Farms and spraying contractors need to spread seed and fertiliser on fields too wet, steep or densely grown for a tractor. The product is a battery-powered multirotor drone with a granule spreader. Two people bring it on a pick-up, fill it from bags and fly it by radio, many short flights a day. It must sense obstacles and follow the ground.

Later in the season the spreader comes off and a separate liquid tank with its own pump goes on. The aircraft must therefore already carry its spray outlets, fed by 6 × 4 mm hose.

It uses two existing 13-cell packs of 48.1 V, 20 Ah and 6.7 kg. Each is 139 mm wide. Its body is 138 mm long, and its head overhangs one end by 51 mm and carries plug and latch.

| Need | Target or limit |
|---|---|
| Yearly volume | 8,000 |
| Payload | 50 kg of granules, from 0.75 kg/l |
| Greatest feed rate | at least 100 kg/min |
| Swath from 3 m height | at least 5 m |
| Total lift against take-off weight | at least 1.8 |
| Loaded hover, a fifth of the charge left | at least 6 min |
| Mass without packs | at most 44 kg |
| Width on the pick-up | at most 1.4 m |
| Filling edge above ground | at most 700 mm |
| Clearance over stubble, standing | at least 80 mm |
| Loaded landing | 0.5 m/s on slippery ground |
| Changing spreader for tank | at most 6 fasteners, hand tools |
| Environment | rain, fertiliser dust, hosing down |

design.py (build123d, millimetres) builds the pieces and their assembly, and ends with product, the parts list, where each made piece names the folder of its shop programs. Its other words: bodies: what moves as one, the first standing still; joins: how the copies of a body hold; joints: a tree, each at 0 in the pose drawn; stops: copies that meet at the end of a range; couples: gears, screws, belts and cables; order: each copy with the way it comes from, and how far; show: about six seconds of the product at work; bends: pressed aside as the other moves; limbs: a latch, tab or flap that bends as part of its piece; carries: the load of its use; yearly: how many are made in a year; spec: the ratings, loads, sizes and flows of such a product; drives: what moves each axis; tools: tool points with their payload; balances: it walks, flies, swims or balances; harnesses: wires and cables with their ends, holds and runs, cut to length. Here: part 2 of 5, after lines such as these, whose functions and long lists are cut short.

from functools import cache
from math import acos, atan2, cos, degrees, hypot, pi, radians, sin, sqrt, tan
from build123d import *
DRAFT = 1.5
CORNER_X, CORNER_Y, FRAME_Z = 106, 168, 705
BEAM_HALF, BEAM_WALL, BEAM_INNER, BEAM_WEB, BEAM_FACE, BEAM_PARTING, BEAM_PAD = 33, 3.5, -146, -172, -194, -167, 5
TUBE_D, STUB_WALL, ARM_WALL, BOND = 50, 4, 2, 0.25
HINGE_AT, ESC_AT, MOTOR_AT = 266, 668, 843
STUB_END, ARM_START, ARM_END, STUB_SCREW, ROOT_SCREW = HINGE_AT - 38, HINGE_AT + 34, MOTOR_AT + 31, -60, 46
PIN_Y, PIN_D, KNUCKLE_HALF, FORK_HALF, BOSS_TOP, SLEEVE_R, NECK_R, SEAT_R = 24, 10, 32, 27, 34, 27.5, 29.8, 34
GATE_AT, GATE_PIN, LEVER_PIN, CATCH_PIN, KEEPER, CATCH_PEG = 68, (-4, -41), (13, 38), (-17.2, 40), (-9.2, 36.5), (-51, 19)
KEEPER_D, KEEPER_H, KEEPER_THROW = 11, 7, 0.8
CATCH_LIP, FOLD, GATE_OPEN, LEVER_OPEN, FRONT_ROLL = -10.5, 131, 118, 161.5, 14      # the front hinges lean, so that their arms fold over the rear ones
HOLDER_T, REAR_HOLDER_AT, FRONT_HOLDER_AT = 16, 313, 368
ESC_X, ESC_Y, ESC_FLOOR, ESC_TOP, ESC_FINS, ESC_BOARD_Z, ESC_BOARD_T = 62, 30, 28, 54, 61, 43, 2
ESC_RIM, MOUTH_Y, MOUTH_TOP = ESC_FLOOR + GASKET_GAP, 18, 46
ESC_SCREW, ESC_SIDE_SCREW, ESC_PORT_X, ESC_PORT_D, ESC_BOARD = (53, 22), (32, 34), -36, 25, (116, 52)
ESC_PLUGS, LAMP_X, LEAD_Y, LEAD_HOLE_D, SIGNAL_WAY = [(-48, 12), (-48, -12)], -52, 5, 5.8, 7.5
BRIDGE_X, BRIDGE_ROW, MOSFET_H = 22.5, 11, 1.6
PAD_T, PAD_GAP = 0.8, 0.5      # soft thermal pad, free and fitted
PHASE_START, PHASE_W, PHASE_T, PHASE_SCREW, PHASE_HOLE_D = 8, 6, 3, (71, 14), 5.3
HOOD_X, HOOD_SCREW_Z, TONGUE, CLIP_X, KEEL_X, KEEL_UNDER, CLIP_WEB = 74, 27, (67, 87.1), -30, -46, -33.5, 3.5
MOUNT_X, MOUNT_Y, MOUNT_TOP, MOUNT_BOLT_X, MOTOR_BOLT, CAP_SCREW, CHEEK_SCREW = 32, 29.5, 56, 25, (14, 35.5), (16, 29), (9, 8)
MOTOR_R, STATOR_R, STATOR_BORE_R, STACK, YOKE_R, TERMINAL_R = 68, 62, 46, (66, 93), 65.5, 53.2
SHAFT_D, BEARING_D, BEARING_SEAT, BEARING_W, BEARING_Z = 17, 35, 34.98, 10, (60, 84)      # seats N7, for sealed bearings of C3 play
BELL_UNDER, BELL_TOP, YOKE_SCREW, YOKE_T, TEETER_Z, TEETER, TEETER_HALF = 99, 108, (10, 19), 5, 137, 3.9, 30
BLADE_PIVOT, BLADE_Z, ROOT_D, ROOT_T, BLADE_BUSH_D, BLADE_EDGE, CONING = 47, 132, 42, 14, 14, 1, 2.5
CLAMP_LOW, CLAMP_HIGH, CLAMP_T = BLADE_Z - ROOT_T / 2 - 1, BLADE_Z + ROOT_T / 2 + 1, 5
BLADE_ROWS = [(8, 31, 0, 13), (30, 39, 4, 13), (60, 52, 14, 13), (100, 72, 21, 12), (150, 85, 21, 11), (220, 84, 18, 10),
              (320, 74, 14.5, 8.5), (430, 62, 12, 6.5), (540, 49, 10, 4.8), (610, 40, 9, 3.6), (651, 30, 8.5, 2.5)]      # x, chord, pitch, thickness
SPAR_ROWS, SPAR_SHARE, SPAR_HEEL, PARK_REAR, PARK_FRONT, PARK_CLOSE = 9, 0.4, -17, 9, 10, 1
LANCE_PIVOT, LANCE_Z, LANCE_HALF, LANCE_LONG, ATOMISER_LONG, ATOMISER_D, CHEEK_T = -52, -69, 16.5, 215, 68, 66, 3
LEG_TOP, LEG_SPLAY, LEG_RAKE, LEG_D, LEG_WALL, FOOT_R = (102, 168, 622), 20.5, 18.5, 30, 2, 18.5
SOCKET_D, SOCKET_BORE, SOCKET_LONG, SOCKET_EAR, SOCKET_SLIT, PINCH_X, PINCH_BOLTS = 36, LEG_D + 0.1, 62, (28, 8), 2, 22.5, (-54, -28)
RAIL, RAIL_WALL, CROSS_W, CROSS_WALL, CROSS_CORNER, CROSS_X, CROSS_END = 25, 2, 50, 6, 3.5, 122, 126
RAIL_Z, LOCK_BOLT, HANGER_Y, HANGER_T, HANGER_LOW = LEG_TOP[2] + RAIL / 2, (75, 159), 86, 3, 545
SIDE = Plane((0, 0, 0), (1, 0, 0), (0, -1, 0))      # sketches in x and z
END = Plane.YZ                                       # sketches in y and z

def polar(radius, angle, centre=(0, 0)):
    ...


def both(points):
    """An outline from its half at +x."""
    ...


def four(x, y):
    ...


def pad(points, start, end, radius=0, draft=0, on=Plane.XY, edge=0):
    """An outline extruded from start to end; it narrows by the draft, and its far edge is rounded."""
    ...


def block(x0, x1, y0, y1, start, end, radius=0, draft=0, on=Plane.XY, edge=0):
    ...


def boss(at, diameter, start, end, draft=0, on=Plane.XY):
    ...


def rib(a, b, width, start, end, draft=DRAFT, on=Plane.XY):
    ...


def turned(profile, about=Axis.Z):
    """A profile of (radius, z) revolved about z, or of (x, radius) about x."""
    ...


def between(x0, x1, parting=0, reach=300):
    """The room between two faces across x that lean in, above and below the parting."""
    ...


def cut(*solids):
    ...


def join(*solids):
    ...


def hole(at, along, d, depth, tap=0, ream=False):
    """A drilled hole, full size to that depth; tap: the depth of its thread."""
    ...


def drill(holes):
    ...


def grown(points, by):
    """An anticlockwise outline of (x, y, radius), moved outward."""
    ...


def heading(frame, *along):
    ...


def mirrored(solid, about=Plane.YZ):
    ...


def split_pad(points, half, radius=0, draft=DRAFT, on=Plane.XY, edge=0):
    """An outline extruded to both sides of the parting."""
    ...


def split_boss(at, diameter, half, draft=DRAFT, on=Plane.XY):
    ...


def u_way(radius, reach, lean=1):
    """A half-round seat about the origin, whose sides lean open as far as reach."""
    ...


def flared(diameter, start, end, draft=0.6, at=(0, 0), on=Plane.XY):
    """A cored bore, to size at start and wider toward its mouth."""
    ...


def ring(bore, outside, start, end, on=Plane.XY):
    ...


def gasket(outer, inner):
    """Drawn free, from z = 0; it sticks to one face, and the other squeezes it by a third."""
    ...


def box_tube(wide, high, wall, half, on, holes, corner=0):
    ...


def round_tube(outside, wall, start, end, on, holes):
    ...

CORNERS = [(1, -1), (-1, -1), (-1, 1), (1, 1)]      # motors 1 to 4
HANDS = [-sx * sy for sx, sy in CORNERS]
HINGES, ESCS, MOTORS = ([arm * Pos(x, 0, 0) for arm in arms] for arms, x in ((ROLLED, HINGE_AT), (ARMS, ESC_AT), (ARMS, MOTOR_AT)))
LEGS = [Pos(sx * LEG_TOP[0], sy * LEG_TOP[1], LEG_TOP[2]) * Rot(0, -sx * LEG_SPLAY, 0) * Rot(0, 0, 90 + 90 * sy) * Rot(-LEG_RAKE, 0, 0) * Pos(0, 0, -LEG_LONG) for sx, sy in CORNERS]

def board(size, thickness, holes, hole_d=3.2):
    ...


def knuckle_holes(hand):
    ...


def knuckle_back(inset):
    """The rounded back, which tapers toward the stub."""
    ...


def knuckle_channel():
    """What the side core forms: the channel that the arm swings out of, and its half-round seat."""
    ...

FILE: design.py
def fork_pads(stock):
    """Raised seats for the bushes' flanges."""
    return [pad([(-23, s * (FORK_HALF - 3 * stock)), (PIN_Y + 10, s * (FORK_HALF - stock)), (PIN_Y + 10, s * 30), (-19, s * 30)], -12, 12, on=END) & block(-10, 10, -40, 40, -25, 40, 0, 1, SIDE) for s in (1, -1)]


@cache
def knuckle_casting(hand):
    plan = [(-43, -23, 7), (-33, -33, 12), (GATE_AT - 10, -33, 6), (GATE_AT - 10, 4, 6), (0, PIN_Y + 15.5, 14), (-43, 22, 7)]
    with BuildPart() as seat_ring:
        join(turned([(GATE_AT - 16, 0), (GATE_AT - 15, SEAT_R - 3), (GATE_AT - 12, SEAT_R), (GATE_AT + 11.5, SEAT_R), (GATE_AT + 12.5, 0)], Axis.X))
        cut(pad([(4, 0), (3, 40), (50, 40), (50, -40), (3, -40)], 40, 90, on=END))
    with BuildPart() as part:
        join(*[half & knuckle_back(0) for half in split_pad(plan, KNUCKLE_HALF, draft=1, edge=4)], seat_ring.part)
        join(turned([(-76, 0), (-76, 27.5), (-73, 28.5), (-48, 28.5), (-37, 29.5), (-37, 0)], Axis.X))
        join(*[boss((0, PIN_Y), 22, s * (KNUCKLE_HALF - 3), s * BOSS_TOP, 5) for s in (1, -1)])
        join(*[rib((0, PIN_Y), to, 3, s * (KNUCKLE_HALF - 1), s * (KNUCKLE_HALF + 1.2), 10) for s in (1, -1) for to in ((-30, -14), (0, -20), (28, -14))])
        join(boss((GATE_AT, KEEPER[0]), 11, 28, KEEPER[1], 2))
        join(pad([(-32, 7), (-36.12, 0), (-36, CATCH_LIP), (-30, CATCH_LIP)], 40, 90, on=END) & between(GATE_AT - 7.5, GATE_AT + 7.5))      # the lever's catch snaps under this lip
        lug = [(GATE_PIN[0] - 14, -28), (GATE_PIN[0] - 6.5, GATE_PIN[1] - 6.5, 5.5), (GATE_PIN[0] + 6.3, GATE_PIN[1] - 6.5, 5.5), (GATE_PIN[0] + 6.8, -28)]
        join(*[pad(lug, 40, 90, on=END) & between(GATE_AT + x - 3.2, GATE_AT + x + 3.2, -28) for x in (-8, 8)])
        cut(*knuckle_channel())
        join(*fork_pads(0.3), *[block(-19, -13, s * 20, s * 30.5, -30, PIN_Y, 0, 0.6, SIDE) & knuckle_back(1) for s in (1, -1)])      # the ribs stop the folded arm
        cut(flared(TUBE_D + BOND, STUB_END - HINGE_AT, -77, 0.5, on=END), flared(43, -30, -40, on=END), flared(3.2, KEEPER[1] - 8, KEEPER[1] + 1, DRAFT, (GATE_AT, KEEPER[0])))
        if hand < 0:
            mirror(about=Plane.XZ, mode=Mode.REPLACE)
    return part.part


def knuckle(hand):
    with BuildPart() as part:
        join(knuckle_casting(hand))
        cut(block(-12, 12, -FORK_HALF, FORK_HALF, hand * (PIN_Y - 12), hand * 50, on=SIDE))
        drill(knuckle_holes(hand))
    return part.part


def make_knuckle_right():
    return knuckle(1)


def make_knuckle_left():
    return knuckle(-1)


BARREL_HALF = FORK_HALF - 1.1
ROOT_HOLES = [hole((0, PIN_Y, BARREL_HALF), (0, 0, -1), PIN_D + 2, 2 * BARREL_HALF + 3, ream=True), hole((ROOT_SCREW, NECK_R, 0), (0, -1, 0), 4, 8, 6.5)]


def root_bore():
    return [flared(TUBE_D + BOND, ARM_START - HINGE_AT, 93, 0.5, on=END), block(-21.8, 21.8, -18.5, 18.5, 35, 8.5, 10, 0.6, END, 3)]


def make_arm_root(raw=False):
    with BuildPart() as part:
        join(turned([(25, 0), (27, SLEEVE_R - 2), (30, SLEEVE_R), (GATE_AT + 14, SLEEVE_R), (GATE_AT + 15, 31), (GATE_AT + 19, 31), (GATE_AT + 20, 28.5), (92, 28), (92, 0)], Axis.X))
        join(*split_boss((0, PIN_Y), 21, BARREL_HALF, 1))
        neck = turned([(0, 0), (0, NECK_R + 6), (20, NECK_R, 30), (52, NECK_R), (56, SLEEVE_R - 0.5), (56, 0)], Axis.X)      # a channel whose flanges take the rotor's moment to the pin
        join(*[half & neck for half in split_pad([(1, PIN_Y - 9.5), (12, PIN_Y - 11, 20), (28, 4), (57, 12), (57, 30.4), (1, 30.4)], 25, draft=1)])
        join(*split_pad([polar(r, 180 - FOLD - a, (0, PIN_Y)) for r, a in ((8, 40), (18, 15), (18, -1.2), (8, -2.7))], BARREL_HALF - 1, draft=1))
        join(*split_pad([(GATE_AT + 14.5, -31.2), (91.2, -31.2), (91.2, -27), (GATE_AT + 14.5, -27)], 2.5, draft=1))      # land for the gate
        cut(*root_bore(), *[flared(10.4, 0, s * 27, 1, (0, PIN_Y)) for s in (1, -1)])
        if not raw:
            drill(ROOT_HOLES)
    return part.part


PIN_PROFILE = [(0, 2.5), (7.5, 2.5), (8.5, 1.5), (8.5, 0), (PIN_D / 2 - 0.02, 0), (PIN_D / 2 - 0.02, -2 * BOSS_TOP - 3.2), (PIN_D / 2 - 0.8, -2 * BOSS_TOP - 4), (0, -2 * BOSS_TOP - 4)]
PIN_GROOVE = (-2 * BOSS_TOP - 1.25, -2 * BOSS_TOP - 0.2)


def make_hinge_pin():
    with BuildPart() as part:
        join(turned(PIN_PROFILE))
        cut(ring(8, 12, *PIN_GROOVE))      # DIN 6799 size 8
    return part.part


def make_hinge_bush():
    with BuildPart() as part:
        join(turned([(PIN_D / 2 + 0.02, -12), (PIN_D / 2 + 1.04, -12), (PIN_D / 2 + 1.04, 0), (9, 0), (9, 1), (PIN_D / 2 + 0.02, 1)]))
    return part.part


GATE_HOLES = [hole((4.5, *at), (-1, 0, 0), 5.1, 10) for at in (GATE_PIN, LEVER_PIN)]


def make_latch_gate(raw=False):
    """The jaw that closes the knuckle's open side."""
    with BuildPart() as band:
        join(*split_boss((0, 0), 2 * SEAT_R, 10, on=END))
        cut(*[pad([(8, -50), (8, -10), (20, 10), (20, 50), (-50, 50), (-50, -50)], s * 11, 0, draft=DRAFT, on=END) for s in (1, -1)])
    with BuildPart() as part:
        spine = [(GATE_PIN[0], -46), (20, -42, 20), (40, -17, 30), (40, 17, 30), (LEVER_PIN[0] + 4, LEVER_PIN[1] + 3), (LEVER_PIN[0] - 4, LEVER_PIN[1] - 3), (14, 20), (8, -25), (6, -35.5), (GATE_PIN[0], -36)]
        join(band.part, *split_pad(spine, 4.5, on=END), *split_boss(GATE_PIN, 12, 4.5, on=END), *split_boss(LEVER_PIN, 11.5, 4.5, on=END))
        join(*split_pad([polar(r, a, GATE_PIN) for r, a in ((4, 180), (11, 245), (11, 262), (5, 320))], 4.5, on=END))      # stops it when open
        cut(*[flared(2 * SLEEVE_R + 0.04, 0, s * 11, 1, on=END) for s in (1, -1)])
        if not raw:
            drill(GATE_HOLES)
    return part.part


LEVER_HOLES = [hole((12, *LEVER_PIN), (-1, 0, 0), 5, 26, ream=True), hole((12, *CATCH_PIN), (-1, 0, 0), 5, 26, ream=True), hole((0, *CATCH_PEG), (0, 0, 1), 5, 8)]
PEG_LONG = 5


def lever_slots():
    return [block(-5.6, 5.6, 3.6, 30, 75, 28, 1.4, 1), block(-7, 7, -23.4, -2.4, 75, 28, 3.4, 1), flared(7.4, CATCH_PEG[1] + PEG_LONG, 72, 1, (0, CATCH_PEG[0]))]


def make_latch_lever(raw=False):
    """Its cross pin springs the gate by 0.4 as it rides over the keeper's edge, and comes to rest 3 down the flank, past centre."""
    side = [(19.5, 32.5, 5.5), (19.5, 44, 5.5), (-19, 47.5, 35), (-46, 29, 30), (-61, 23, 1.5), (-61, CATCH_PEG[1], 1.5), (-44, CATCH_PEG[1], 2), (-39, 26, 8), (-18, 35, 20), (2, 37.5, 8), (8, 32.5, 4)]
    with BuildPart() as part:
        join(*split_pad(side, 12, on=END))
        cut(*lever_slots())
        if not raw:
            drill(LEVER_HOLES)
    return part.part


def make_keeper():
    """Turned under its screw, it takes up the pins' play and draws the shut gate 0.15 tighter."""
    with BuildPart() as part:
        join(boss((KEEPER_THROW, 0), KEEPER_D, 0, KEEPER_H))
        chamfer(part.edges().sort_by(Axis.Z)[-1], 0.5)
        cut(boss((0, 0), 5.1, 0, KEEPER_H), *[block(KEEPER_THROW + s * 4.5, s * 9, -6, 6, 0, KEEPER_H) for s in (1, -1)])
    return part.part


def make_lever_catch():
    """Of 64 Shore D; the barb of its peg is pulled through the lever."""
    y, z = CATCH_PEG
    with BuildPart() as part:
        join(*split_pad([(y - 5, z), (y - 3, -13, 6), (-37.5, -15.5, 1), (-33.4, CATCH_LIP + 0.2, 0.5), (y + 2, CATCH_LIP + 0.2, 3), (y + 2, z - 6, 3), (y + 5, z)], 7, on=END))
        join(Pos(0, y, z) * turned([(0, -1), (2.6, -1), (2.6, PEG_LONG), (3.2, PEG_LONG), (2, PEG_LONG + 2), (0, PEG_LONG + 2)]))
    return part.part


ARM_HOLES = [*[hole((HINGE_AT + ROOT_SCREW, *polar(TUBE_D / 2, a)), (0, *polar(-1, a)), 4.1, 4) for a in (0, FRONT_ROLL, 180 - FRONT_ROLL, 180)],
             *[hole((MOTOR_AT + x, s * TUBE_D / 2, 0), (0, -s, 0), 5.2, 4) for s in (1, -1) for x in (MOUNT_BOLT_X, -MOUNT_BOLT_X)],
             hole((ESC_AT + ESC_PORT_X, 0, TUBE_D / 2), (0, 0, -1), ESC_PORT_D, 9)]


def make_arm_tube():
    return round_tube(TUBE_D, ARM_WALL, ARM_START, ARM_END, END, ARM_HOLES)


def blade_windows(at, park, high):
    """Where the two parked blades pass a holder: (y from, y to, z from, z to)."""
    reach = MOTOR_AT - at
    z = BLADE_Z + (reach - 40) * tan(radians(CONING))
    middles = [s * BLADE_PIVOT / cos(radians(park)) - reach * tan(radians(park + s * PARK_CLOSE)) + 5 for s in (1, -1)]
    return [(y - 28, y + 29, z - 9.5, z - 9.5 + high) for y in middles]


def holder(side, windows, slit, grip):
    with BuildPart() as part:
        join(pad(side, -HOLDER_T / 2, HOLDER_T / 2, on=END))
        cut(*[block(*w, -HOLDER_T, HOLDER_T, 4, on=END) for w in windows], block(*slit, windows[0][2] + 6, windows[0][2] + 7.5, -HOLDER_T, HOLDER_T, on=END), *grip)
    return part.part


def make_rear_holder():
    side = [(12, -42, 4), (60, -42, 20), (80, 5, 30), (80, 52, 15), (7, 120, 10), (7, 172, 12), (-153, 175, 14), (-153, 136, 8), (0, 62, 12), (12, 40, 3)]
    grip = block(0, 36, 0.2 - KNUCKLE_HALF, KNUCKLE_HALF - 0.2, -HOLDER_T, HOLDER_T, 4, on=END)
    return holder(side, blade_windows(REAR_HOLDER_AT, PARK_REAR, 21.5), (-170, -40), [grip])


def make_front_holder():
    side = [(16, -40, 8), (24, 0), (24, 72, 5), (2, 74, 4), (0, 128, 5), (26, 138, 8), (16, 166, 14), (-152, 198, 18), (-166, 168, 10), (-150, 130, 6), (-80, 20, 30), (-36, -40, 25)]
    grip = [boss((0, 0), TUBE_D - 0.4, -HOLDER_T, HOLDER_T, on=END), pad([(0, -20), (40, -26), (40, 26), (0, 20)], -HOLDER_T, HOLDER_T, on=END)]
    return holder(side, blade_windows(FRONT_HOLDER_AT, PARK_FRONT, 18.5), (-120, 40), grip)


# ---------------------------------------------------------------- speed controller
ESC_HOLES = [*[hole((x, y, ESC_BOARD_Z + ESC_BOARD_T), (0, 0, 1), 3, 9, 7) for x, y in four(*ESC_SCREW)],
             *[hole((x, y, ESC_SIDE_SCREW[1]), (0, -y / abs(y), 0), 4, 7.5, 6) for x, y in four(ESC_SIDE_SCREW[0], ESC_Y + 1)]]
SINK = (BRIDGE_X - 25, BRIDGE_X + 25, -16.5, 16.5, ESC_BOARD_Z + ESC_BOARD_T + MOSFET_H + PAD_GAP)      # takes the heat from the transistors' metal tops


def esc_case_hollow():
    with BuildPart() as room:
        join(block(2.5 - ESC_X, ESC_X - 2.5, 3 - ESC_Y, ESC_Y - 3, ESC_RIM, ESC_TOP - 2.5, 1.5, DRAFT))
        cut(*[block(x - 3.5 - 5 * (x < 0), x + 3.5 + 5 * (x > 0), y - 3.5 - 5 * (y < 0), y + 3.5 + 5 * (y > 0), ESC_TOP, ESC_BOARD_Z + ESC_BOARD_T, 3, 2) for x, y in four(*ESC_SCREW)])
        cut(block(*SINK[:4], ESC_TOP, SINK[4], 3, 3))
    return [room.part, block(ESC_X - 5, ESC_X + 2, -MOUTH_Y, MOUTH_Y, ESC_RIM, MOUTH_TOP, 0, 3)]


def make_esc_case(raw=False):
    with BuildPart() as part:
        join(block(-ESC_X, ESC_X, -ESC_Y, ESC_Y, ESC_RIM, ESC_TOP, 4, DRAFT, edge=2))
        join(*[block(x - 1.4, x + 1.4, y - 3.6, y + 3.6, ESC_TOP - 1, ESC_FINS, 0, 3) for x in range(-12, 59, 5) for y in (-23.5, -14.1, -4.7, 4.7, 14.1, 23.5)])
        join(*[rib((x, -27), (x, 27), 2.8, ESC_TOP - 1, ESC_FINS, 3) for x in range(-42, -16, 5)])
        cut(block(-34.5, -19.5, -10, 10, ESC_FINS + 1, ESC_TOP, 0, 3))
        join(block(-33.5, -20.5, -8.5, 8.5, ESC_TOP - 1, ESC_TOP + 3.5, 2, 3))
        cut(*[block(x + 1.5, x + 3.5, s * (ESC_Y - 1.8), s * (ESC_Y + 2), ESC_TOP + 1, ESC_TOP - 7, 0, 2) for s in (1, -1) for x in range(-42, 45, 5)])
        join(*[boss(at, 7, ESC_TOP - 1, ESC_TOP + 3, 3) for at in four(*ESC_SCREW)])
        join(*[block(x - 4, x + 4, y - 1, y + 1, ESC_RIM, ESC_SIDE_SCREW[1] + 4) for x, y in four(ESC_SIDE_SCREW[0], ESC_Y)])
        cut(*esc_case_hollow(), boss((LAMP_X, 0), 8, ESC_TOP + 1, ESC_TOP - 4, 3))
        if not raw:
            drill(ESC_HOLES)
    return part.part


def make_esc_board():
    with BuildPart() as part:
        join(board(ESC_BOARD, ESC_BOARD_T, four(*ESC_SCREW)))
        cut(*[boss((ESC_PORT_X, s * LEAD_Y), LEAD_HOLE_D, 0, ESC_BOARD_T) for s in (1, -1)])
    return part.part


def make_thermal_pad():      # drawn free: the transistors press into it
    with BuildPart() as part:
        join(block(SINK[0] + 0.5, SINK[1] - 0.5, SINK[2] + 0.5, SINK[3] - 0.5, SINK[4] - PAD_T, SINK[4], 3))
    return part.part


PHASE_SPOTS = [(PHASE_SCREW[0], s * PHASE_SCREW[1]) for s in (1, 0, -1)]
PHASE_UNDER = ESC_BOARD_Z - PHASE_T


def phase_outline(aside):
    """A bar, and the eye that stands aside of it by so much."""
    x, w, eye = PHASE_SCREW[0], PHASE_W / 2, 6
    inner = [(x - eye, -w, 0.5), (x - eye, aside - eye, 1)] if aside - eye < -w else []
    return [(PHASE_START, -w, 1), *inner, (x + eye, aside - eye, 3), (x + eye, aside + eye, 3), (x - eye, aside + eye, 1), (x - eye, w, 0.5), (PHASE_START, w, 1)]


def phase_bar(aside):      # soldered along one leg of the bridge; the motor's lead is screwed to its eye, under the hood
    with BuildPart() as part:
        join(pad(phase_outline(aside), 0, PHASE_T))
        cut(boss((PHASE_SCREW[0], aside), PHASE_HOLE_D, 0, PHASE_T))
    return part.part


def make_middle_phase_bar():
    return phase_bar(0)


def make_outer_phase_bar():
    return phase_bar(PHASE_SCREW[1] - BRIDGE_ROW)


def make_phase_seal():      # fills the case's mouth round the bars
    top = MOUTH_Y - (MOUTH_TOP - ESC_RIM) * tan(radians(3))
    with BuildPart() as part:
        join(pad(both([(MOUTH_Y + 0.3, ESC_RIM), (top + 0.3, MOUTH_TOP + 0.3)]), ESC_X - 3, ESC_X + 1, on=END))
        cut(*[block(y - PHASE_W / 2 + 0.2, y + PHASE_W / 2 - 0.2, PHASE_UNDER + 0.2, ESC_BOARD_Z - 0.2, ESC_X - 3, ESC_X + 1, on=END) for y in (BRIDGE_ROW, 0, -BRIDGE_ROW)])
    return part.part


ESC_GASKET = [(x, y, 4) for x, y in four(ESC_X, ESC_Y)], [(x, y, 1.5) for x, y in four(ESC_SCREW[0] + 4, ESC_SCREW[1] + 4)]


def make_esc_gasket():
    return gasket(*ESC_GASKET)


SPOUT_BORE, SPOUT_END = ESC_PORT_D - 3.2, TUBE_D / 2 - 5
LEAD_WAYS = {"plus": ((0, LEAD_Y), 7.3), "minus": ((0, -LEAD_Y), 7.3), "bus": ((-SIGNAL_WAY, 0), 2.8), "aux": ((SIGNAL_WAY, 0), 3.2)}


def make_lead_seal():      # plugs the floor's spout, with a tight way for each lead
    r = SPOUT_BORE / 2
    with BuildPart() as part:
        join(turned([(0, SPOUT_END + 2), (r - 0.4, SPOUT_END + 2), (r + 0.65, SPOUT_END + 3.5), (r + 0.75, ESC_FLOOR), (0, ESC_FLOOR)]))
        cut(*[boss(at, d, SPOUT_END, ESC_FLOOR) for at, d in LEAD_WAYS.values()])
    return part.part


def make_seal_plug():      # shuts the atomiser lead's way in the front arms
    with BuildPart() as part:
        join(turned([(0, -7), (1.2, -7), (1.8, -6), (1.8, 0), (2.5, 0), (2.5, 1.5), (0, 1.5)]))
    return part.part


def make_esc_floor():      # its spout keys it to the tube, and its tongue traps the terminals' nuts
    under, nut_seat = TUBE_D / 2, PHASE_UNDER - 7.4
    with BuildPart() as part:
        join(block(-ESC_X, ESC_X, -ESC_Y, ESC_Y, ESC_FLOOR, under, 4, 2), block(ESC_X - 8, PHASE_SCREW[0], -21, 21, ESC_FLOOR, under, 0, 2), block(*TONGUE, -23.5, 23.5, ESC_FLOOR, under, 0.5, 2),
             boss((ESC_PORT_X, 0), ESC_PORT_D - 0.3, under, SPOUT_END, 1))
        join(*[boss(at, 7.4, ESC_FLOOR, ESC_BOARD_Z, 1) for at in four(*ESC_SCREW)], *[boss(at, 12.4, ESC_FLOOR, nut_seat + 4, 1) for at in PHASE_SPOTS])
        cut(flared(SPOUT_BORE, under - 6, ESC_RIM, 1, (ESC_PORT_X, 0)), *[flared(3.3, ESC_BOARD_Z + 1, under - 1, 0.5, at) for at in four(*ESC_SCREW)])
        cut(*[pad([polar(4.8, a, at) for a in range(0, 360, 60)], nut_seat + 4, nut_seat, draft=0.6) for at in PHASE_SPOTS], *[flared(5.6, nut_seat, under, 1, at) for at in PHASE_SPOTS])
    return part.part


def make_arm_lamp():
    with BuildPart() as part:
        join(block(1 - ESC_X, -45, 1.2 - ESC_Y, ESC_Y - 1.2, ESC_TOP, ESC_FINS, 4, 3, edge=3))
        cut(block(3.6 - ESC_X, -47, 3.6 - ESC_Y, ESC_Y - 3.6, ESC_TOP, ESC_FINS - 2, 2, 3))
    return part.part


CRADLE_Y, CRADLE_TOP, CRADLE_UNDER = ESC_Y + 3.6, 44, -TUBE_D / 2 - 3
CRADLE_HOLES = [hole((x, y, ESC_SIDE_SCREW[1]), (0, -y / abs(y), 0), 4.5, 4) for x, y in four(ESC_SIDE_SCREW[0], CRADLE_Y)]


def u_section(half, top, under, corner, x0, x1):
    return pad(both([(half - (top - under) * tan(radians(1)), under, corner), (half, top)]), x0 - 1, x1 + 1, on=END) & between(x0, x1, top)


def cradle_body(inset):
    y, top = CRADLE_Y - inset, CRADLE_TOP + inset
    section = both([(y - 4.2, CRADLE_UNDER + inset, 16 - inset), (y - 3.5, 12 + inset / 2), (y - 0.4, 16 + inset / 2), (y, top)])
    return pad(section, -70, 70, on=END) & between(inset - ESC_X - 1, ESC_X + 1 - inset, top)


def cradle_openings():
    """The tube's seats in its end walls, and the room for the case."""
    return [pad(both([(CRADLE_Y - 2.65, TUBE_D / 2 - 0.5), (CRADLE_Y - 2.4, CRADLE_TOP + 1)]), -70, 70, on=END), *mirrored(pad(u_way(TUBE_D / 2, 50, 2), 50, 70, on=END))]


def make_esc_cradle(raw=False):
    with BuildPart() as part:
        join(cradle_body(0))
        cut(cradle_body(2.4))
        join(*[block(x - 5, x + 5, -5, 5, CRADLE_UNDER, KEEL_UNDER, 2, 1) for x in (CLIP_X, KEEL_X)])      # the keel's screw bears on the tube, and draws the controller down on it
        arch = pad([(CLIP_X - 15, -40), (CLIP_X + 15, -40), (CLIP_X + 13, 8, 9), (CLIP_X - 13, 8, 9)], -40, 40, on=SIDE)
        cut(arch.cut(cradle_body(0.7), block(-70, 70, -15, 15, -50, 20)))
        cut(*cradle_openings(), *[boss((x, 0), 5, KEEL_UNDER, -20) for x in (CLIP_X, KEEL_X)])
        if not raw:
            drill(CRADLE_HOLES)
    return part.part


HOOD_Y = 29
HOOD_HOLES = [hole((HOOD_X, s * HOOD_Y, HOOD_SCREW_Z), (0, -s, 0), 4, 8) for s in (1, -1)]
STRAP_HOLES = [hole((HOOD_X, s * (HOOD_Y + 3.1), HOOD_SCREW_Z), (0, -s, 0), 3.4, 5) for s in (1, -1)]


def hood_body(inset):
    roof = pad([(50, 0), (110, 0), (110, 38 - inset), (50, 57 - inset)], -40, 40, on=SIDE)
    return pad(both([(HOOD_Y + 0.15 - 1.6 * inset, 18 - inset), (HOOD_Y - 0.15 - 1.6 * inset, 36, 6), (18 - inset, 56)]), 50, 110, on=END) & roof & between(ESC_X + 1.5 - inset, 90 - inset, 18 - inset)


def hood_hollow():
    """Its front wall and two ribs take the floor's tongue between them."""
    ribs = mirrored(block(ESC_X + 2, TONGUE[0] + 0.05, 21.4, HOOD_Y, 44, 18, 0, 0.6), Plane.XZ)
    return [hood_body(2.5).cut(*ribs).solid(), boss((0, 0), TUBE_D, 30, 120, on=END), block(84, 95, -20.5, 20.5, 10, 41, 0, 2), block(58, 70, -22, 22, 10, ESC_BOARD_Z + 0.5, 0, 2)]


def make_cable_hood(raw=False):
    with BuildPart() as part:
        join(hood_body(0), Pos(0, 0, 0.8) * hood_body(0) & block(ESC_X + 5, 86, -14, 14, 40, 60, 2, 3))
        join(*mirrored(block(87.5, 90, 18, 26, 18, 11, 0, DRAFT), Plane.XZ))      # feet on the tube
        cut(*hood_hollow())
        if not raw:
            drill(HOOD_HOLES)
    return part.part


def strap_hollow():
    return u_section(HOOD_Y + 0.45, 35, -TUBE_D / 2, 19, 50, 110).solid()


def make_hood_strap(raw=False):
    with BuildPart() as part:
        join(u_section(HOOD_Y + 3.2, 34, -TUBE_D / 2 - 3.5, 22, HOOD_X - 9, HOOD_X + 9))
        cut(strap_hollow())
        if not raw:
            drill(STRAP_HOLES)
    return part.part


# ---------------------------------------------------------------- motor
MOUNT_HOLES = [*[hole((s * MOTOR_BOLT[0], MOTOR_BOLT[1], MOUNT_TOP), (0, 0, -1), 6.6, 8) for s in (1, -1)],
               *[hole((s * MOUNT_X, *CAP_SCREW), (-s, 0, 0), 4, 9, 7.5) for s in (1, -1)], *[hole((s * CHEEK_SCREW[0], MOUNT_Y, CHEEK_SCREW[1]), (0, -1, 0), 4, 10, 8.5) for s in (1, -1)]]


def make_mount_half(raw=False):
    with BuildPart() as pocket:
        join(*mirrored(block(2, MOUNT_X - 6, 13, MOUNT_TOP - 6.5, MOUNT_Y + 0.5, 14, 3, DRAFT, SIDE)))
        cut(boss((0, 0), TUBE_D + 7, -40, 40, on=END))
        join(block(5 - MOUNT_X, MOUNT_X - 5, 28, MOUNT_TOP - 4, 0, 11, 3, DRAFT, SIDE))
    with BuildPart() as part:
        join(pad([(1, -MOUNT_Y - 0.5), (MOUNT_Y, -MOUNT_Y + 0.5, 21), (MOUNT_Y, MOUNT_TOP - 6.1, 1), (42, MOUNT_TOP - 5.95), (42, MOUNT_TOP), (1, MOUNT_TOP)], -MOUNT_X, MOUNT_X, on=END))
        cut(pocket.part, boss((0, 0), TUBE_D, -40, 40, on=END), boss((0, 0), 20, MOUNT_TOP + 1, MOUNT_TOP - 7), block(-40, 40, 31, 43, 0, 7, 0, 3, SIDE))
        cut(*mirrored(flared(5.3, 20, MOUNT_Y + 1, 1.5, (MOUNT_BOLT_X, 0), SIDE)))
        if not raw:
            drill(MOUNT_HOLES)
    return part.part


CAP_UNDER, CAP_DEEP = -38, 17
CAP_FACE = [(-17, CAP_UNDER, 8), (17, CAP_UNDER, 8), (27, -24, 12), (27, 39, 9), (-27, 39, 9), (-27, -24, 12)]
CAP_SPOTS = [(s * CAP_SCREW[0], CAP_SCREW[1]) for s in (1, -1)]


def cap_body(inset):
    """With a facet along its upper edge."""
    facet = pad([(MOUNT_X + 3, 42 - 1.25 * inset), (MOUNT_X + 23, 27 - 1.25 * inset), (MOUNT_X + 23, 45), (MOUNT_X + 3, 45)], -40, 40, on=SIDE)
    return pad(grown(CAP_FACE, -inset), MOUNT_X, MOUNT_X + CAP_DEEP - inset, draft=5, on=END, edge=5 - inset).cut(facet)


def end_cap_hollow():
    """Its inside, and the ways for hose and lead."""
    with BuildPart() as room:
        join(cap_body(2.2))
        cut(*[flared(12.4, MOUNT_X, MOUNT_X + CAP_DEEP, 1, at, END) for at in CAP_SPOTS])
        cut(rib((0, CAP_UNDER), (0, 40), 2.8, MOUNT_X + CAP_DEEP, MOUNT_X + 0.3, 0.6, END))      # backs the lance's stop
    return [room.part, *mirrored(block(10, 30, CAP_UNDER - 2, -22, MOUNT_X - 1, MOUNT_X + CAP_DEEP - 3, 0, 3, END), Plane.XZ)]


def make_end_cap():
    with BuildPart() as part:
        join(cap_body(0))
        cut(*end_cap_hollow(), *[flared(8.2, MOUNT_X + 2.5, MOUNT_X + 25, 1, at, END) for at in CAP_SPOTS], *[boss(at, 4.5, MOUNT_X, MOUNT_X + 3, on=END) for at in CAP_SPOTS])
    return part.part


BASE_HOLES = [hole((x, y, MOUNT_TOP), (0, 0, 1), 6, 16.5, 14) for x, y in four(*MOTOR_BOLT)]
BASE_TOP, UPPER_SEAT = BEARING_Z[1] + BEARING_W, BEARING_W + 0.2      # only the lower bearing stands on its shoulder


def make_motor_base(raw=False):
    floor, r = MOUNT_TOP + 3.5, STATOR_BORE_R
    with BuildPart() as part:
        join(turned([(17, MOUNT_TOP), (MOTOR_R - 5, MOUNT_TOP), (MOTOR_R - 5.15, floor + 1.5), (MOTOR_R - 7.5, floor + 1.5), (MOTOR_R - 8, floor), (r + 1.7, floor), (r + 1.5, STACK[0]), (r + 0.8, STACK[0]),
                     (r + 0.35, STACK[1]), (r - 2.2, STACK[1]), (r - 3, floor), (22, floor), (21.2, BASE_TOP), (17.1, BASE_TOP), (16.9, BEARING_Z[1] + 0.4), (15.2, BEARING_Z[1] + 0.4),
                     (15.5, BEARING_Z[0] + BEARING_W - 0.4), (16.7, BEARING_Z[0] + BEARING_W - 0.4)]))
        join(*[rib(polar(20, a), polar(r - 1.5, a), 3.4, floor, STACK[1] - 6, 1) for a in (0, 68, 112, 180, 248, 292)], *[boss(at, 13, floor, MOUNT_TOP + 19, 2) for at in four(*MOTOR_BOLT)])
        cut(*[Rot(0, 0, a) * block(r + 2.5, MOTOR_R - 10, -13.5, 13.5, floor + 1, MOUNT_TOP - 1, 3.5, 3) for a in range(0, 360, 36)])
        cut(*[boss(at, 4.4, MOUNT_TOP, MOUNT_TOP + 14, DRAFT) for at in four(*MOTOR_BOLT)])
        if not raw:
            cut(ring(2 * r, 2 * r + 6, STACK[0], BASE_TOP), boss((0, 0), BEARING_SEAT, MOUNT_TOP, BEARING_Z[0] + BEARING_W), boss((0, 0), BEARING_SEAT, BASE_TOP - UPPER_SEAT, BASE_TOP))
            drill(BASE_HOLES)
    return part.part


def make_stator():      # 36 slots
    with BuildPart() as part:
        join(ring(2 * STATOR_BORE_R + 0.04, 2 * STATOR_BORE_R + 9, *STACK), ring(2 * STATOR_R - 4, 2 * STATOR_R, *STACK))
        join(*[Rot(0, 0, a) * block(STATOR_BORE_R + 4, STATOR_R - 1.5, -3.8, 3.8, STACK[0] - 3.5, STACK[1] + 3.5) for a in range(0, 360, 10)])
        join(block(-TERMINAL_R - 3.4, 3.4 - TERMINAL_R, -12.5, 12.5, MOUNT_TOP + 1, STACK[0] - 3, 3))
    return part.part


def make_magnet_ring():      # 42 poles
    with BuildPart() as part:
        join(ring(2 * YOKE_R + 0.04, 2 * MOTOR_R, STACK[0] - 4, BELL_UNDER))
        join(*[Rot(0, 0, k * 360 / 42) * block(STATOR_R + 0.6, YOKE_R + 0.5, -4.2, 4.2, *STACK) for k in range(42)])
    return part.part


BELL_BORE, BELL_CEILING = SHAFT_D - 0.03, [(14.5, BELL_UNDER + 1.5), (29, BELL_UNDER + 1.5), (52, BELL_UNDER)]
BELL_HOLES = [hole((x, y, BELL_TOP), (0, 0, -1), 5, 12, 10) for x, y in four(*YOKE_SCREW)]

def make_motor_bell(raw=False):
    z = BELL_UNDER
    with BuildPart() as part:
        join(turned([(8, BASE_TOP - 0.4), (11, BASE_TOP - 0.4), (11.3, BASE_TOP + 2), (14, BASE_TOP + 3), *BELL_CEILING, (YOKE_R - 3, z), (YOKE_R - 2.7, z - 4), (YOKE_R + 0.3, z - 4),
                     (YOKE_R + 0.5, z), (MOTOR_R, z), (MOTOR_R - 0.1, z + 3), (MOTOR_R - 4, z + 4), (52, z + 4.5), (30, BELL_TOP), (29, BELL_TOP + 0.4), (7.7, BELL_TOP + 0.4)]))
        cut(*[Rot(0, 0, a) * pad([polar(36, -21), polar(55, -24), (58, 0, 30), polar(55, 24), polar(36, 21)], BELL_TOP + 1, z - 1, 4, 3) for a in range(30, 360, 60)])
        if not raw:
            cut(boss((0, 0), BELL_BORE, 90, 110), boss((0, 0), 30, 90, BASE_TOP), boss((0, 0), 70, BELL_TOP, 110), ring(2 * YOKE_R, 2 * MOTOR_R + 2, 90, z))
            drill(BELL_HOLES)
    return part.part


SHAFT_END, SHAFT_HEAD_D = BEARING_Z[0] + 0.4, 20
SHAFT_HOLE = hole((0, 0, SHAFT_END), (0, 0, 1), 8, 20, 16)
SHAFT_PROFILE = [(SHAFT_D / 2 - 0.6, SHAFT_END), (SHAFT_D / 2, SHAFT_END + 1), (SHAFT_D / 2, BELL_TOP), (SHAFT_HEAD_D / 2, BELL_TOP), (SHAFT_HEAD_D / 2, BELL_TOP + 3)]


def make_motor_shaft():
    with BuildPart() as part:
        join(turned([(0, SHAFT_END), *SHAFT_PROFILE, (0, BELL_TOP + 3)]))
        drill([SHAFT_HOLE])
    return part.part


YOKE_HOLES = [hole((TEETER_HALF, 0, TEETER_Z), (-1, 0, 0), 8, 2 * TEETER_HALF + 3, ream=True)]      # for a shoulder screw ISO 7379
EAR_GAP, EAR_OUT, CLAMP_HALF, CUSHION_Z, CUSHION_D = 23.5, 38.5, 22.35, CLAMP_LOW - CLAMP_T - 1.7, 4


def yoke_wells():
    """They sink the teeter bolt's head and nut."""
    return mirrored(flared(15, TEETER_HALF, EAR_OUT + 40, 1, (0, TEETER_Z), END))


def make_hub_yoke(raw=False):
    top, lean = BELL_TOP + YOKE_T, tan(radians(0.6))
    with BuildPart() as part:
        join(pad(both([(17, -26, 8), (EAR_OUT + 1, -16, 4), (EAR_OUT + 1, 16, 4), (17, 26, 8)]), BELL_TOP, top, draft=2))
        join(boss((0, 0), 32, top, CUSHION_Z - 1.7, 3), boss((0, 0), 25.2, top, CUSHION_Z + 0.8, 2))      # seat of the cushion, and the clamp's stop
        ear = pad(both([(14.5, top - 1), (12.5, TEETER_Z + 13, 11)]), 20, 45, on=END)
        join(*mirrored((ear & pad([(EAR_GAP - 30 * lean, TEETER_Z - 30), (EAR_OUT, TEETER_Z - 30), (EAR_OUT - 1.3, TEETER_Z + 20), (EAR_GAP + 20 * lean, TEETER_Z + 20)], -20, 20, on=SIDE)).solid()))
        cut(*yoke_wells(), *mirrored(block(EAR_GAP + 4, EAR_OUT - 4, -9, 9, BELL_TOP, TEETER_Z - 12, 2, DRAFT)))
        cut(*[block(x - 3.5, x + 3.5, y - 3, y + 3, TEETER_Z + 14, TEETER_Z - 4, 1.5, 2) for x, y in four(TEETER_HALF + 0.5, 14)])
        cut(flared(SHAFT_HEAD_D + 0.1, BELL_TOP - 0.1, CLAMP_LOW, 1.5), *[flared(5.4, BELL_TOP - 1, top + 1, 2, at) for at in four(*YOKE_SCREW)])
        if not raw:
            drill(YOKE_HOLES)
    return part.part


CLAMP_OUTLINE, PIVOT_SEAT = [(x, y, 20) for x, y in four(21, BLADE_PIVOT + 21)], CLAMP_HIGH + 8
CLAMP_HOLES = [hole((CLAMP_HALF, 0, TEETER_Z), (-1, 0, 0), 10, 2 * CLAMP_HALF + 3, ream=True), *[hole((0, s * BLADE_PIVOT, PIVOT_SEAT), (0, 0, -1), 8.1, 11) for s in (1, -1)]]
CLAMP_PIERCED = [*[((0, s * BLADE_PIVOT), 8.1) for s in (1, -1)], *[(at, 6) for at in four(*YOKE_SCREW)]]      # a key reaches the yoke's screws through both clamps


def make_upper_clamp(raw=False):
    top, crown = CLAMP_HIGH + 7, CLAMP_HIGH + 12
    with BuildPart() as grooves:
        join(*mirrored(block(-17, 17, YOKE_SCREW[1] + 5, BLADE_PIVOT + 17, crown, top - 3, 4, 3) & pad([(x, y, 16) for x, y in four(16.9, BLADE_PIVOT + 16.9)], crown, top - 3, draft=3), Plane.XZ))
        cut(*mirrored(block(-11, 11, 0, BLADE_PIVOT + 11, top - 4, crown + 1, 10, 3), Plane.XZ))
        cut(*[rib((0, s * BLADE_PIVOT), polar(22, s * a, (0, s * BLADE_PIVOT)), 3, top - 4, crown + 1, 3) for s in (1, -1) for a in (20, 90, 160)])
    with BuildPart() as part:
        join(pad(CLAMP_OUTLINE, CLAMP_HIGH, crown, draft=2) & pad(both([(80, CLAMP_HIGH), (80, top), (30, top), (13, crown)]), -30, 30, on=END))
        join(*[block(-CLAMP_HALF, CLAMP_HALF, -12, 12, CLAMP_HIGH, z, 3, 0.6) for z in (crown, CLAMP_LOW)])
        cut(grooves.part, *mirrored(block(-5, 5, 13, BLADE_PIVOT - 12, crown + 1, top - 3, 4, 3), Plane.XZ), block(-15.5, 15.5, -8.5, 8.5, CLAMP_LOW, crown - 4, 1.5, 2))
        cut(*[flared(4, top - 3, crown + 1, 3, at) for at in four(16, 13)])
        join(*[boss((0, s * BLADE_PIVOT), 17, top - 1, PIVOT_SEAT, 3) for s in (1, -1)])
        cut(*[flared(5.8, CLAMP_HIGH - 1, top + 4, DRAFT, (0, s * BLADE_PIVOT)) for s in (1, -1)], *[flared(6, CLAMP_HIGH, crown + 1, DRAFT, at) for at in four(*YOKE_SCREW)])
        if not raw:
            drill(CLAMP_HOLES)
    return part.part


def make_lower_clamp():
    with BuildPart() as part:
        join(pad(CLAMP_OUTLINE, 0, CLAMP_T))
        cut(*[boss(at, d, 0, CLAMP_T) for at, d in CLAMP_PIERCED])
    return part.part


def make_teeter_bush():
    with BuildPart() as part:
        join(turned([(4.02, -6.5), (4.7, -6.5), (5.02, -6), (5.02, 0), (7.5, 0), (7.5, 1), (4.02, 1)]))
    return part.part


def make_teeter_bolt():
    with BuildPart() as part:
        join(turned([(0, -2 * TEETER_HALF - 11), (2.4, -2 * TEETER_HALF - 11), (3, -2 * TEETER_HALF - 10.4), (3, -2 * TEETER_HALF), (3.6, -2 * TEETER_HALF), (3.99, 0.4 - 2 * TEETER_HALF), (3.99, 0), (6.5, 0), (6.5, 5), (6, 5.5), (0, 5.5)]))
        cut(hexagon(4, 2.2, 5.5))
    return part.part


def aerofoil(x, chord, pitch, thick, hand, t, side):
    """A point of the section at x: t of the chord behind the leading edge, on the back (side 1), the face (-1) or between them."""
    c, s = cos(radians(pitch)), sin(radians(pitch))
    half = 1.54 * (thick - BLADE_EDGE) * sqrt(t) * (1 - t) ** 1.5 + BLADE_EDGE / 2 * min(4 * t, 1)
    along, up = (0.4 - t) * chord, 0.04 * chord * min(pitch / 8, 1) * (4 * t * (1 - t) - 0.9) + side * half
    return Vector(x, hand * (along * c - up * s), max(x - 40, 0) * tan(radians(CONING)) + along * s + up * c)


def spar_section(row, hand):
    """Its corners, from the front edge over the back."""
    _, chord, _, thick = row
    front, rear, bevel = 2.5 / chord, min(0.74, 0.07 * thick), 2 / chord
    steps = (front + bevel, 0.7 * front + 0.3 * rear, rear - bevel)
    return [aerofoil(*row, hand, t, side * SPAR_SHARE) for t, side in ((front, 0), *[(t, 1) for t in steps], (rear, 0), *[(t, -1) for t in steps[::-1]])]


def pivot_bore():
    return [flared(BLADE_BUSH_D + 0.2, 0, s * ROOT_T) for s in (1, -1)]


@cache
def blade_spar(hand):      # moulded first, so that the solid blade sets in layers of 6 at most and without voids
    with BuildPart() as part:
        join(Solid.make_loft([Wire.make_polygon(spar_section(row, hand)) for row in BLADE_ROWS[:SPAR_ROWS]], True), *split_boss((0, 0), ROOT_D - 7, SPAR_SHARE * ROOT_T / 2, 2))
        cut(*pivot_bore(), block(-30, SPAR_HEEL, -9, 9, -9, 9))      # with a flat for the gate
    return part.part


@cache
def blade_body(hand):
    """Solid, and thickest at a quarter of the chord, so that it is stiff in twist; hand 1 turns anticlockwise seen from above. The pivot is the z axis."""
    sections = []
    for row in BLADE_ROWS:
        back, face = ([aerofoil(*row, hand, t, side) for t in (0, 0.015, 0.08, 0.25, 0.5, 0.75, 1)] for side in (1, -1))
        sections.append(Wire([Edge.make_spline(back[::-1] + face[1:], parameters=[-6, -5, -4, -2.9, -1.65, -0.72, 0, 0.72, 1.65, 2.9, 4, 5, 6]), Edge.make_line(face[-1], back[-1])]))
    with BuildPart() as part:
        join(Solid.make_loft(sections))
        join(*split_boss((0, 0), ROOT_D, ROOT_T / 2, 2))
        cut(*pivot_bore(), block(-30, 0.7 - ROOT_D / 2, -9, 9, -9, 9))      # with a flat for the gate
    return part.part


def spar_insert(hand):
    """The spar with the stub of its gate, as it lies in the blade's mould."""
    return blade_spar(hand).fuse(block(SPAR_HEEL - 0.12, SPAR_HEEL + 1, -2.5, 2.5, -1.6, 1.6)).solid()


def blade(hand):
    with BuildPart() as part:
        join(blade_body(hand))
        cut(spar_insert(hand))
    return part.part


def make_spar_ccw():
    return blade_spar(1)


def make_spar_cw():
    return blade_spar(-1)


def make_blade_ccw():
    return blade(1)


def make_blade_cw():
    return blade(-1)


# ---------------------------------------------------------------- spray lance
def make_lance_cheek():
    outer, inner = MOUNT_Y + CHEEK_T, LANCE_HALF + 1
    with BuildPart() as part:
        join(pad(both([(13, LANCE_PIVOT - 15, 11), (32.5, -46, 8), (32.5, CHEEK_SCREW[1] + 5.5, 5)]), MOUNT_Y, outer, draft=2, on=SIDE), boss((0, LANCE_PIVOT), 26, MOUNT_Y, inner, 2, SIDE))
        join(*[rib((x, -38), (x, 2), 2.5, outer - 1, outer + 2, 3, SIDE) for x in (-13, 13)], rib((-26, -37), (26, -37), 2.5, outer - 1, outer + 2, 3, SIDE))
        cut(flared(19, inner + 3, outer + 1, 2, (0, LANCE_PIVOT), SIDE), boss((0, LANCE_PIVOT), 6.2, inner, inner + 4, on=SIDE), *mirrored(boss(CHEEK_SCREW, 4.3, MOUNT_Y, outer, on=SIDE)))
        cut(*mirrored(boss((MOUNT_BOLT_X, 0), 10, MOUNT_Y, outer, on=SIDE)))      # the mount's bolts bear on metal
    return part.part


LANCE_BORE = [(-LANCE_LONG - 1, 0), (-LANCE_LONG - 1, 16.7), (-152, 16), (-124, 12.8), (-24, 11.8), (-24, 0)]
LANCE_HOLES = [hole((10 - LANCE_LONG, 0, -19.5), (0, 0, 1), 3.4, 5)]
HOSE_SADDLES, LANCE_EYE = (-68, -160), LANCE_PIVOT - LANCE_Z


def make_lance(raw=False):
    heel = CAP_UNDER - LANCE_PIVOT      # meets the end cap when the lance hangs down
    with BuildPart() as part:
        join(turned([(-LANCE_LONG, 0), (-LANCE_LONG, 19.5), (-152, 19.5), (-124, 15.3), (-98, 15.3), (-96, 16.4), (-19, 15.6), (-17, 0)], Axis.X))
        join(*split_pad([(-25, -17, 2), (-16, -17, 6), (-8, -27, 6), (heel, -27, 2), (heel, LANCE_EYE + 14, 13), (-14, LANCE_EYE + 14, 13), (-19, 17, 3), (-25, 17, 2)], LANCE_HALF, on=SIDE))
        pockets = [[(-6.5, -24), (11, -24), (11, -13.2), (-15.5, -13.2)], [(-21.5, -14), (-14, -11), (11, -11), (11, -2), (-21.5, -2)], [(-21.5, 1), (11, 1), (11, 10.5), (-14, 10.5), (-21.5, 13.5)],
                   [(6, 13), (11, 13), (11, 21), (6, 21)], [(-16, 13), (-6, 13), (-6, 21), (-13.5, 21)], [(-14, 23), (11, 23), (4.5, 28), (-7.5, 28)]]
        cut(*[pad(p, s * (LANCE_HALF + 1), s * 1.5, 1.5, DRAFT, SIDE) for p in pockets for s in (1, -1)], *[flared(6.2, 0, s * 18, 0.6, (0, LANCE_EYE), SIDE) for s in (1, -1)])
        join(*[turned([(x + a - 1.5, 0), (x + a - 1.5, r), (x + a - 0.8, r + 1.5), (x + a + 0.8, r + 1.5), (x + a + 1.5, r), (x + a + 1.5, 0)], Axis.X) for x, r in zip(HOSE_SADDLES, (15.5, 19)) for a in (-6, 6)])
        join(*[pad(both([(r + 10, -2), (r + 10, 0.5), (6, r - 2), (0, r - 2)]), x + 4, x + 8, on=END) & block(x + 4.5, x + 7.5, -2, 30, 0, s * 35, 0, 0.6, SIDE)
               for x, r in zip(HOSE_SADDLES, (15.5, 19)) for s in (1, -1)])      # fins that shield the hose
        cut(turned(LANCE_BORE, Axis.X))
        if not raw:
            drill(LANCE_HOLES)
    return part.part


def make_atomiser_motor():
    end = -ATOMISER_LONG
    with BuildPart() as part:
        join(turned([(18, 0), (18, 16.4), (0, 16.4), (0, 18.5), (end + 16, 18.5), (end + 16, 20.5), (end + 4, 20.5), (end, 15), (end, 2.55), (end + 20, 2.55), (end + 20, 0)], Axis.X))
        join(block(15, 31, -10, 10, end + 4, end + 16, 4, on=END), *[Rot(a, 0, 0) * block(17, 20, -1, 1, end + 16, -4, on=END) for a in range(45, 316, 45)])
        cut(*[Rot(a, 0, 0) * boss((10, 0), 3, 8, 17, on=SIDE) for a in (70, -70)])
    return part.part


def make_atomiser_shaft():
    with BuildPart() as part:
        join(boss((0, 0), 5, 20 - ATOMISER_LONG, -ATOMISER_LONG - 11, on=END))
        cut(block(2, 4, -4, 4, -ATOMISER_LONG - 1, -ATOMISER_LONG - 12, on=END), boss((0, 0), 2.5, -ATOMISER_LONG - 5, -ATOMISER_LONG - 11, on=END))
    return part.part


def make_atomiser_disc():
    """Takes the liquid at its middle, and leads it outward between ribs."""
    r = ATOMISER_D / 2
    with BuildPart() as bore:
        join(boss((0, 0), 5.18, 3, 11, 0.55))
        cut(block(-4, 4, 2.02, 4, 11, 2, 0, 0.55))
    with BuildPart() as part:
        join(turned([(0, 3), (5, 3), (5.3, 10.5), (r - 6, 9), (r, 7), (r, 9), (r - 5, 11), (6, 13), (0, 13)]))
        join(*[rib(polar(14, a), polar(r - 2, a), 1.4, 9.6, 5.5, 2) for a in range(0, 360, 15)])
        join(turned([(13, 9.4), (r - 3, 9), (13, 11)]))
        cut(bore.part, boss((0, 0), 2.7, 10, 14))
    return part.part


def make_lance_clip():
    """Of 64 Shore D; the folded lance snaps in past its lips."""
    with BuildPart() as part:
        join(*split_pad(both([(22, LANCE_Z - 16, 1), (24.5, LANCE_Z + 10, 10), (13, LANCE_Z + 24, 4), (14, CRADLE_UNDER)]), 9, on=END))
        cut(*[flared(39, 0, s * 10, 1, (0, LANCE_Z), END) for s in (1, -1)])
        cut(*[pad(both([(20, LANCE_Z - 18), (16.4, LANCE_Z - 10), (7, LANCE_Z), (7, KEEL_UNDER - CLIP_WEB + 0.05)]), s * 10, 0, draft=0.6, on=END) for s in (1, -1)])
        cut(*[block(-5.2, 5.2, KEEL_UNDER - 0.1, 0, s * 10, 0, 0, 0.6, END) for s in (1, -1)], boss((0, 0), 4.5, KEEL_UNDER + 1, KEEL_UNDER - 5))
    return part.part


GUARD_HOLES = [hole((0, s * (MOUNT_Y + CHEEK_T), CHEEK_SCREW[1]), (0, -s, 0), 4.3, 5) for s in (1, -1)]


def make_aerial_guard(raw=False):
    y = MOUNT_Y + CHEEK_T
    with BuildPart() as part:
        join(*split_pad(both([(14, -116, 4), (19, -62, 20), (y, -30, 10), (y, CHEEK_SCREW[1] + 6)]), 9, draft=0.6, on=END))
        rooms = [both([(MOUNT_Y + 0.12, -MOUNT_Y - 0.62, 8), (MOUNT_Y + 0.12, 20)]), both([(11.5, -104, 2), (15.8, -61, 20), (27.5, -33.2, 1)]), both([(10.8, -113, 1), (11.2, -107, 1)])]
        cut(*[pad(room, s * 10, 0, draft=0.6, on=END) for room in rooms for s in (1, -1)])
        if not raw:
            drill(GUARD_HOLES)
    return part.part


RADIO_BACK, RADIO_FACE, RADIO_UNDER, RADIO_SEAT, AERIAL_LONG = -MOUNT_Y - CHEEK_T, -50, -24, -MOUNT_Y - 7, 36
GUARD = MOTORS[3] * Pos(-CHEEK_SCREW[0], 0, 0)
AERIAL = GUARD * Pos(0, -14, -116) * Rot(degrees(atan2(5, 54)), 0, 0) * Pos(0, 0, 8)      # on the guard's outer leg


def make_radio():
    with BuildPart() as part:
        join(block(-19, 31, RADIO_UNDER, 20, RADIO_BACK, RADIO_FACE, 6, 5, SIDE, 3), block(1, 18, -8, 13, RADIO_BACK, -MOUNT_Y, 2, on=SIDE))
        cut(*mirrored(boss(CHEEK_SCREW, 4.3, RADIO_FACE, 0, on=SIDE)), *mirrored(boss(CHEEK_SCREW, 8.5, RADIO_FACE, RADIO_SEAT, on=SIDE)), boss((MOUNT_BOLT_X, 0), 10, RADIO_BACK, RADIO_BACK - 3, on=SIDE))
    return part.part


def make_link_aerial():
    with BuildPart() as part:
        join(block(-6, 6, 0, AERIAL_LONG, 0, -2, 2, on=SIDE))
    return part.part


# ---------------------------------------------------------------- leg frame
CROSS_HOLES = [hole((s * LOCK_BOLT[0], LEG_TOP[1] - LOCK_BOLT[1], side * RAIL / 2), (0, 0, -side), d, CROSS_WALL + 2) for s in (1, -1) for side, d in ((1, 10.2), (-1, 6.6))]
HANGER_BOLTS = (-9, 9)
RAIL_HOLES = [hole((side * RAIL / 2, s * HANGER_Y + y, 0), (-side, 0, 0), d, 5) for s in (1, -1) for y in HANGER_BOLTS for side, d in ((1, 5.5), (-1, 8.5))]
RAIL_HALF = LEG_TOP[1] - CROSS_W / 2


def make_cross_tube():
    return box_tube(CROSS_W, RAIL, CROSS_WALL, CROSS_END, END, CROSS_HOLES, CROSS_CORNER)


def make_side_rail():
    return box_tube(RAIL, RAIL, RAIL_WALL, RAIL_HALF, SIDE, RAIL_HOLES)


BLOCK_HIGH = FRAME_Z - BEAM_HALF - BEAM_PAD - LEG_TOP[2] - RAIL


def make_module_block():
    """The flight platform stands on four of these, and comes off with their four bolts; each stays on the sleeve that stands in the cross tube."""
    with BuildPart() as part:
        join(pad([(-8.5, -8.5, 7.5), (14, -10, 20), (45, -10, 7), (45, 10, 7), (14, 10, 20), (-8.5, 8.5, 7.5)], 0, BLOCK_HIGH, draft=DRAFT))
        cut(*[block(x, x + 16.2, -7.2, 7.2, 0, BLOCK_HIGH - 2.5, r, 1.5) for x, r in ((7.4, 1.5), (26, 3))], flared(10.1, BLOCK_HIGH + 1, -1))
    return part.part


def socket_side(hand):
    """The way outboard, along the leg's x."""
    return 1 if heading(LEGS[HANDS.index(hand)], 1, 0, 0)[0] * CORNERS[HANDS.index(hand)][0] > 0 else -1


def socket_holes(hand):
    """The ear toward the hopper is tapped."""
    x, y = socket_side(hand) * PINCH_X, SOCKET_EAR[1]
    return [h for z in PINCH_BOLTS for h in (hole((x, -y, z), (0, 1, 0), 5.3, y), hole((x, y, z), (0, -1, 0), 5, y + 2, y))]


def socket_section(hand):
    """An extrusion: a ring with a lug, which is slit into two ears that pinch the leg."""
    with BuildSketch() as section:
        Circle(SOCKET_D / 2)
        with Locations((socket_side(hand) * SOCKET_EAR[0] / 2, 0)):
            Rectangle(SOCKET_EAR[0], 2 * SOCKET_EAR[1])
        fillet([v for v in section.vertices() if abs(v.Y) > 1], 1)
        Circle(SOCKET_BORE / 2, mode=Mode.SUBTRACT)
    return section.face()


def socket_mitre(hand):
    """The upright, seen from the leg."""
    return Vector(heading(LEGS[HANDS.index(hand)].inverse(), 0, 0, 1))


def leg_socket(hand):
    section = socket_section(hand)
    with BuildPart() as part:
        extrude(Pos(0, 0, -SOCKET_LONG) * section, SOCKET_LONG + 20, (0, 0, 1))
        split(bisect_by=Plane((0, 0, 0), z_dir=socket_mitre(hand)), keep=Keep.BOTTOM)
        cut(block(0, socket_side(hand) * 40, -SOCKET_SLIT / 2, SOCKET_SLIT / 2, -SOCKET_LONG, 20))
        drill(socket_holes(hand))
    return part.part


def make_leg_socket_right():
    return leg_socket(1)


def make_leg_socket_left():
    return leg_socket(-1)
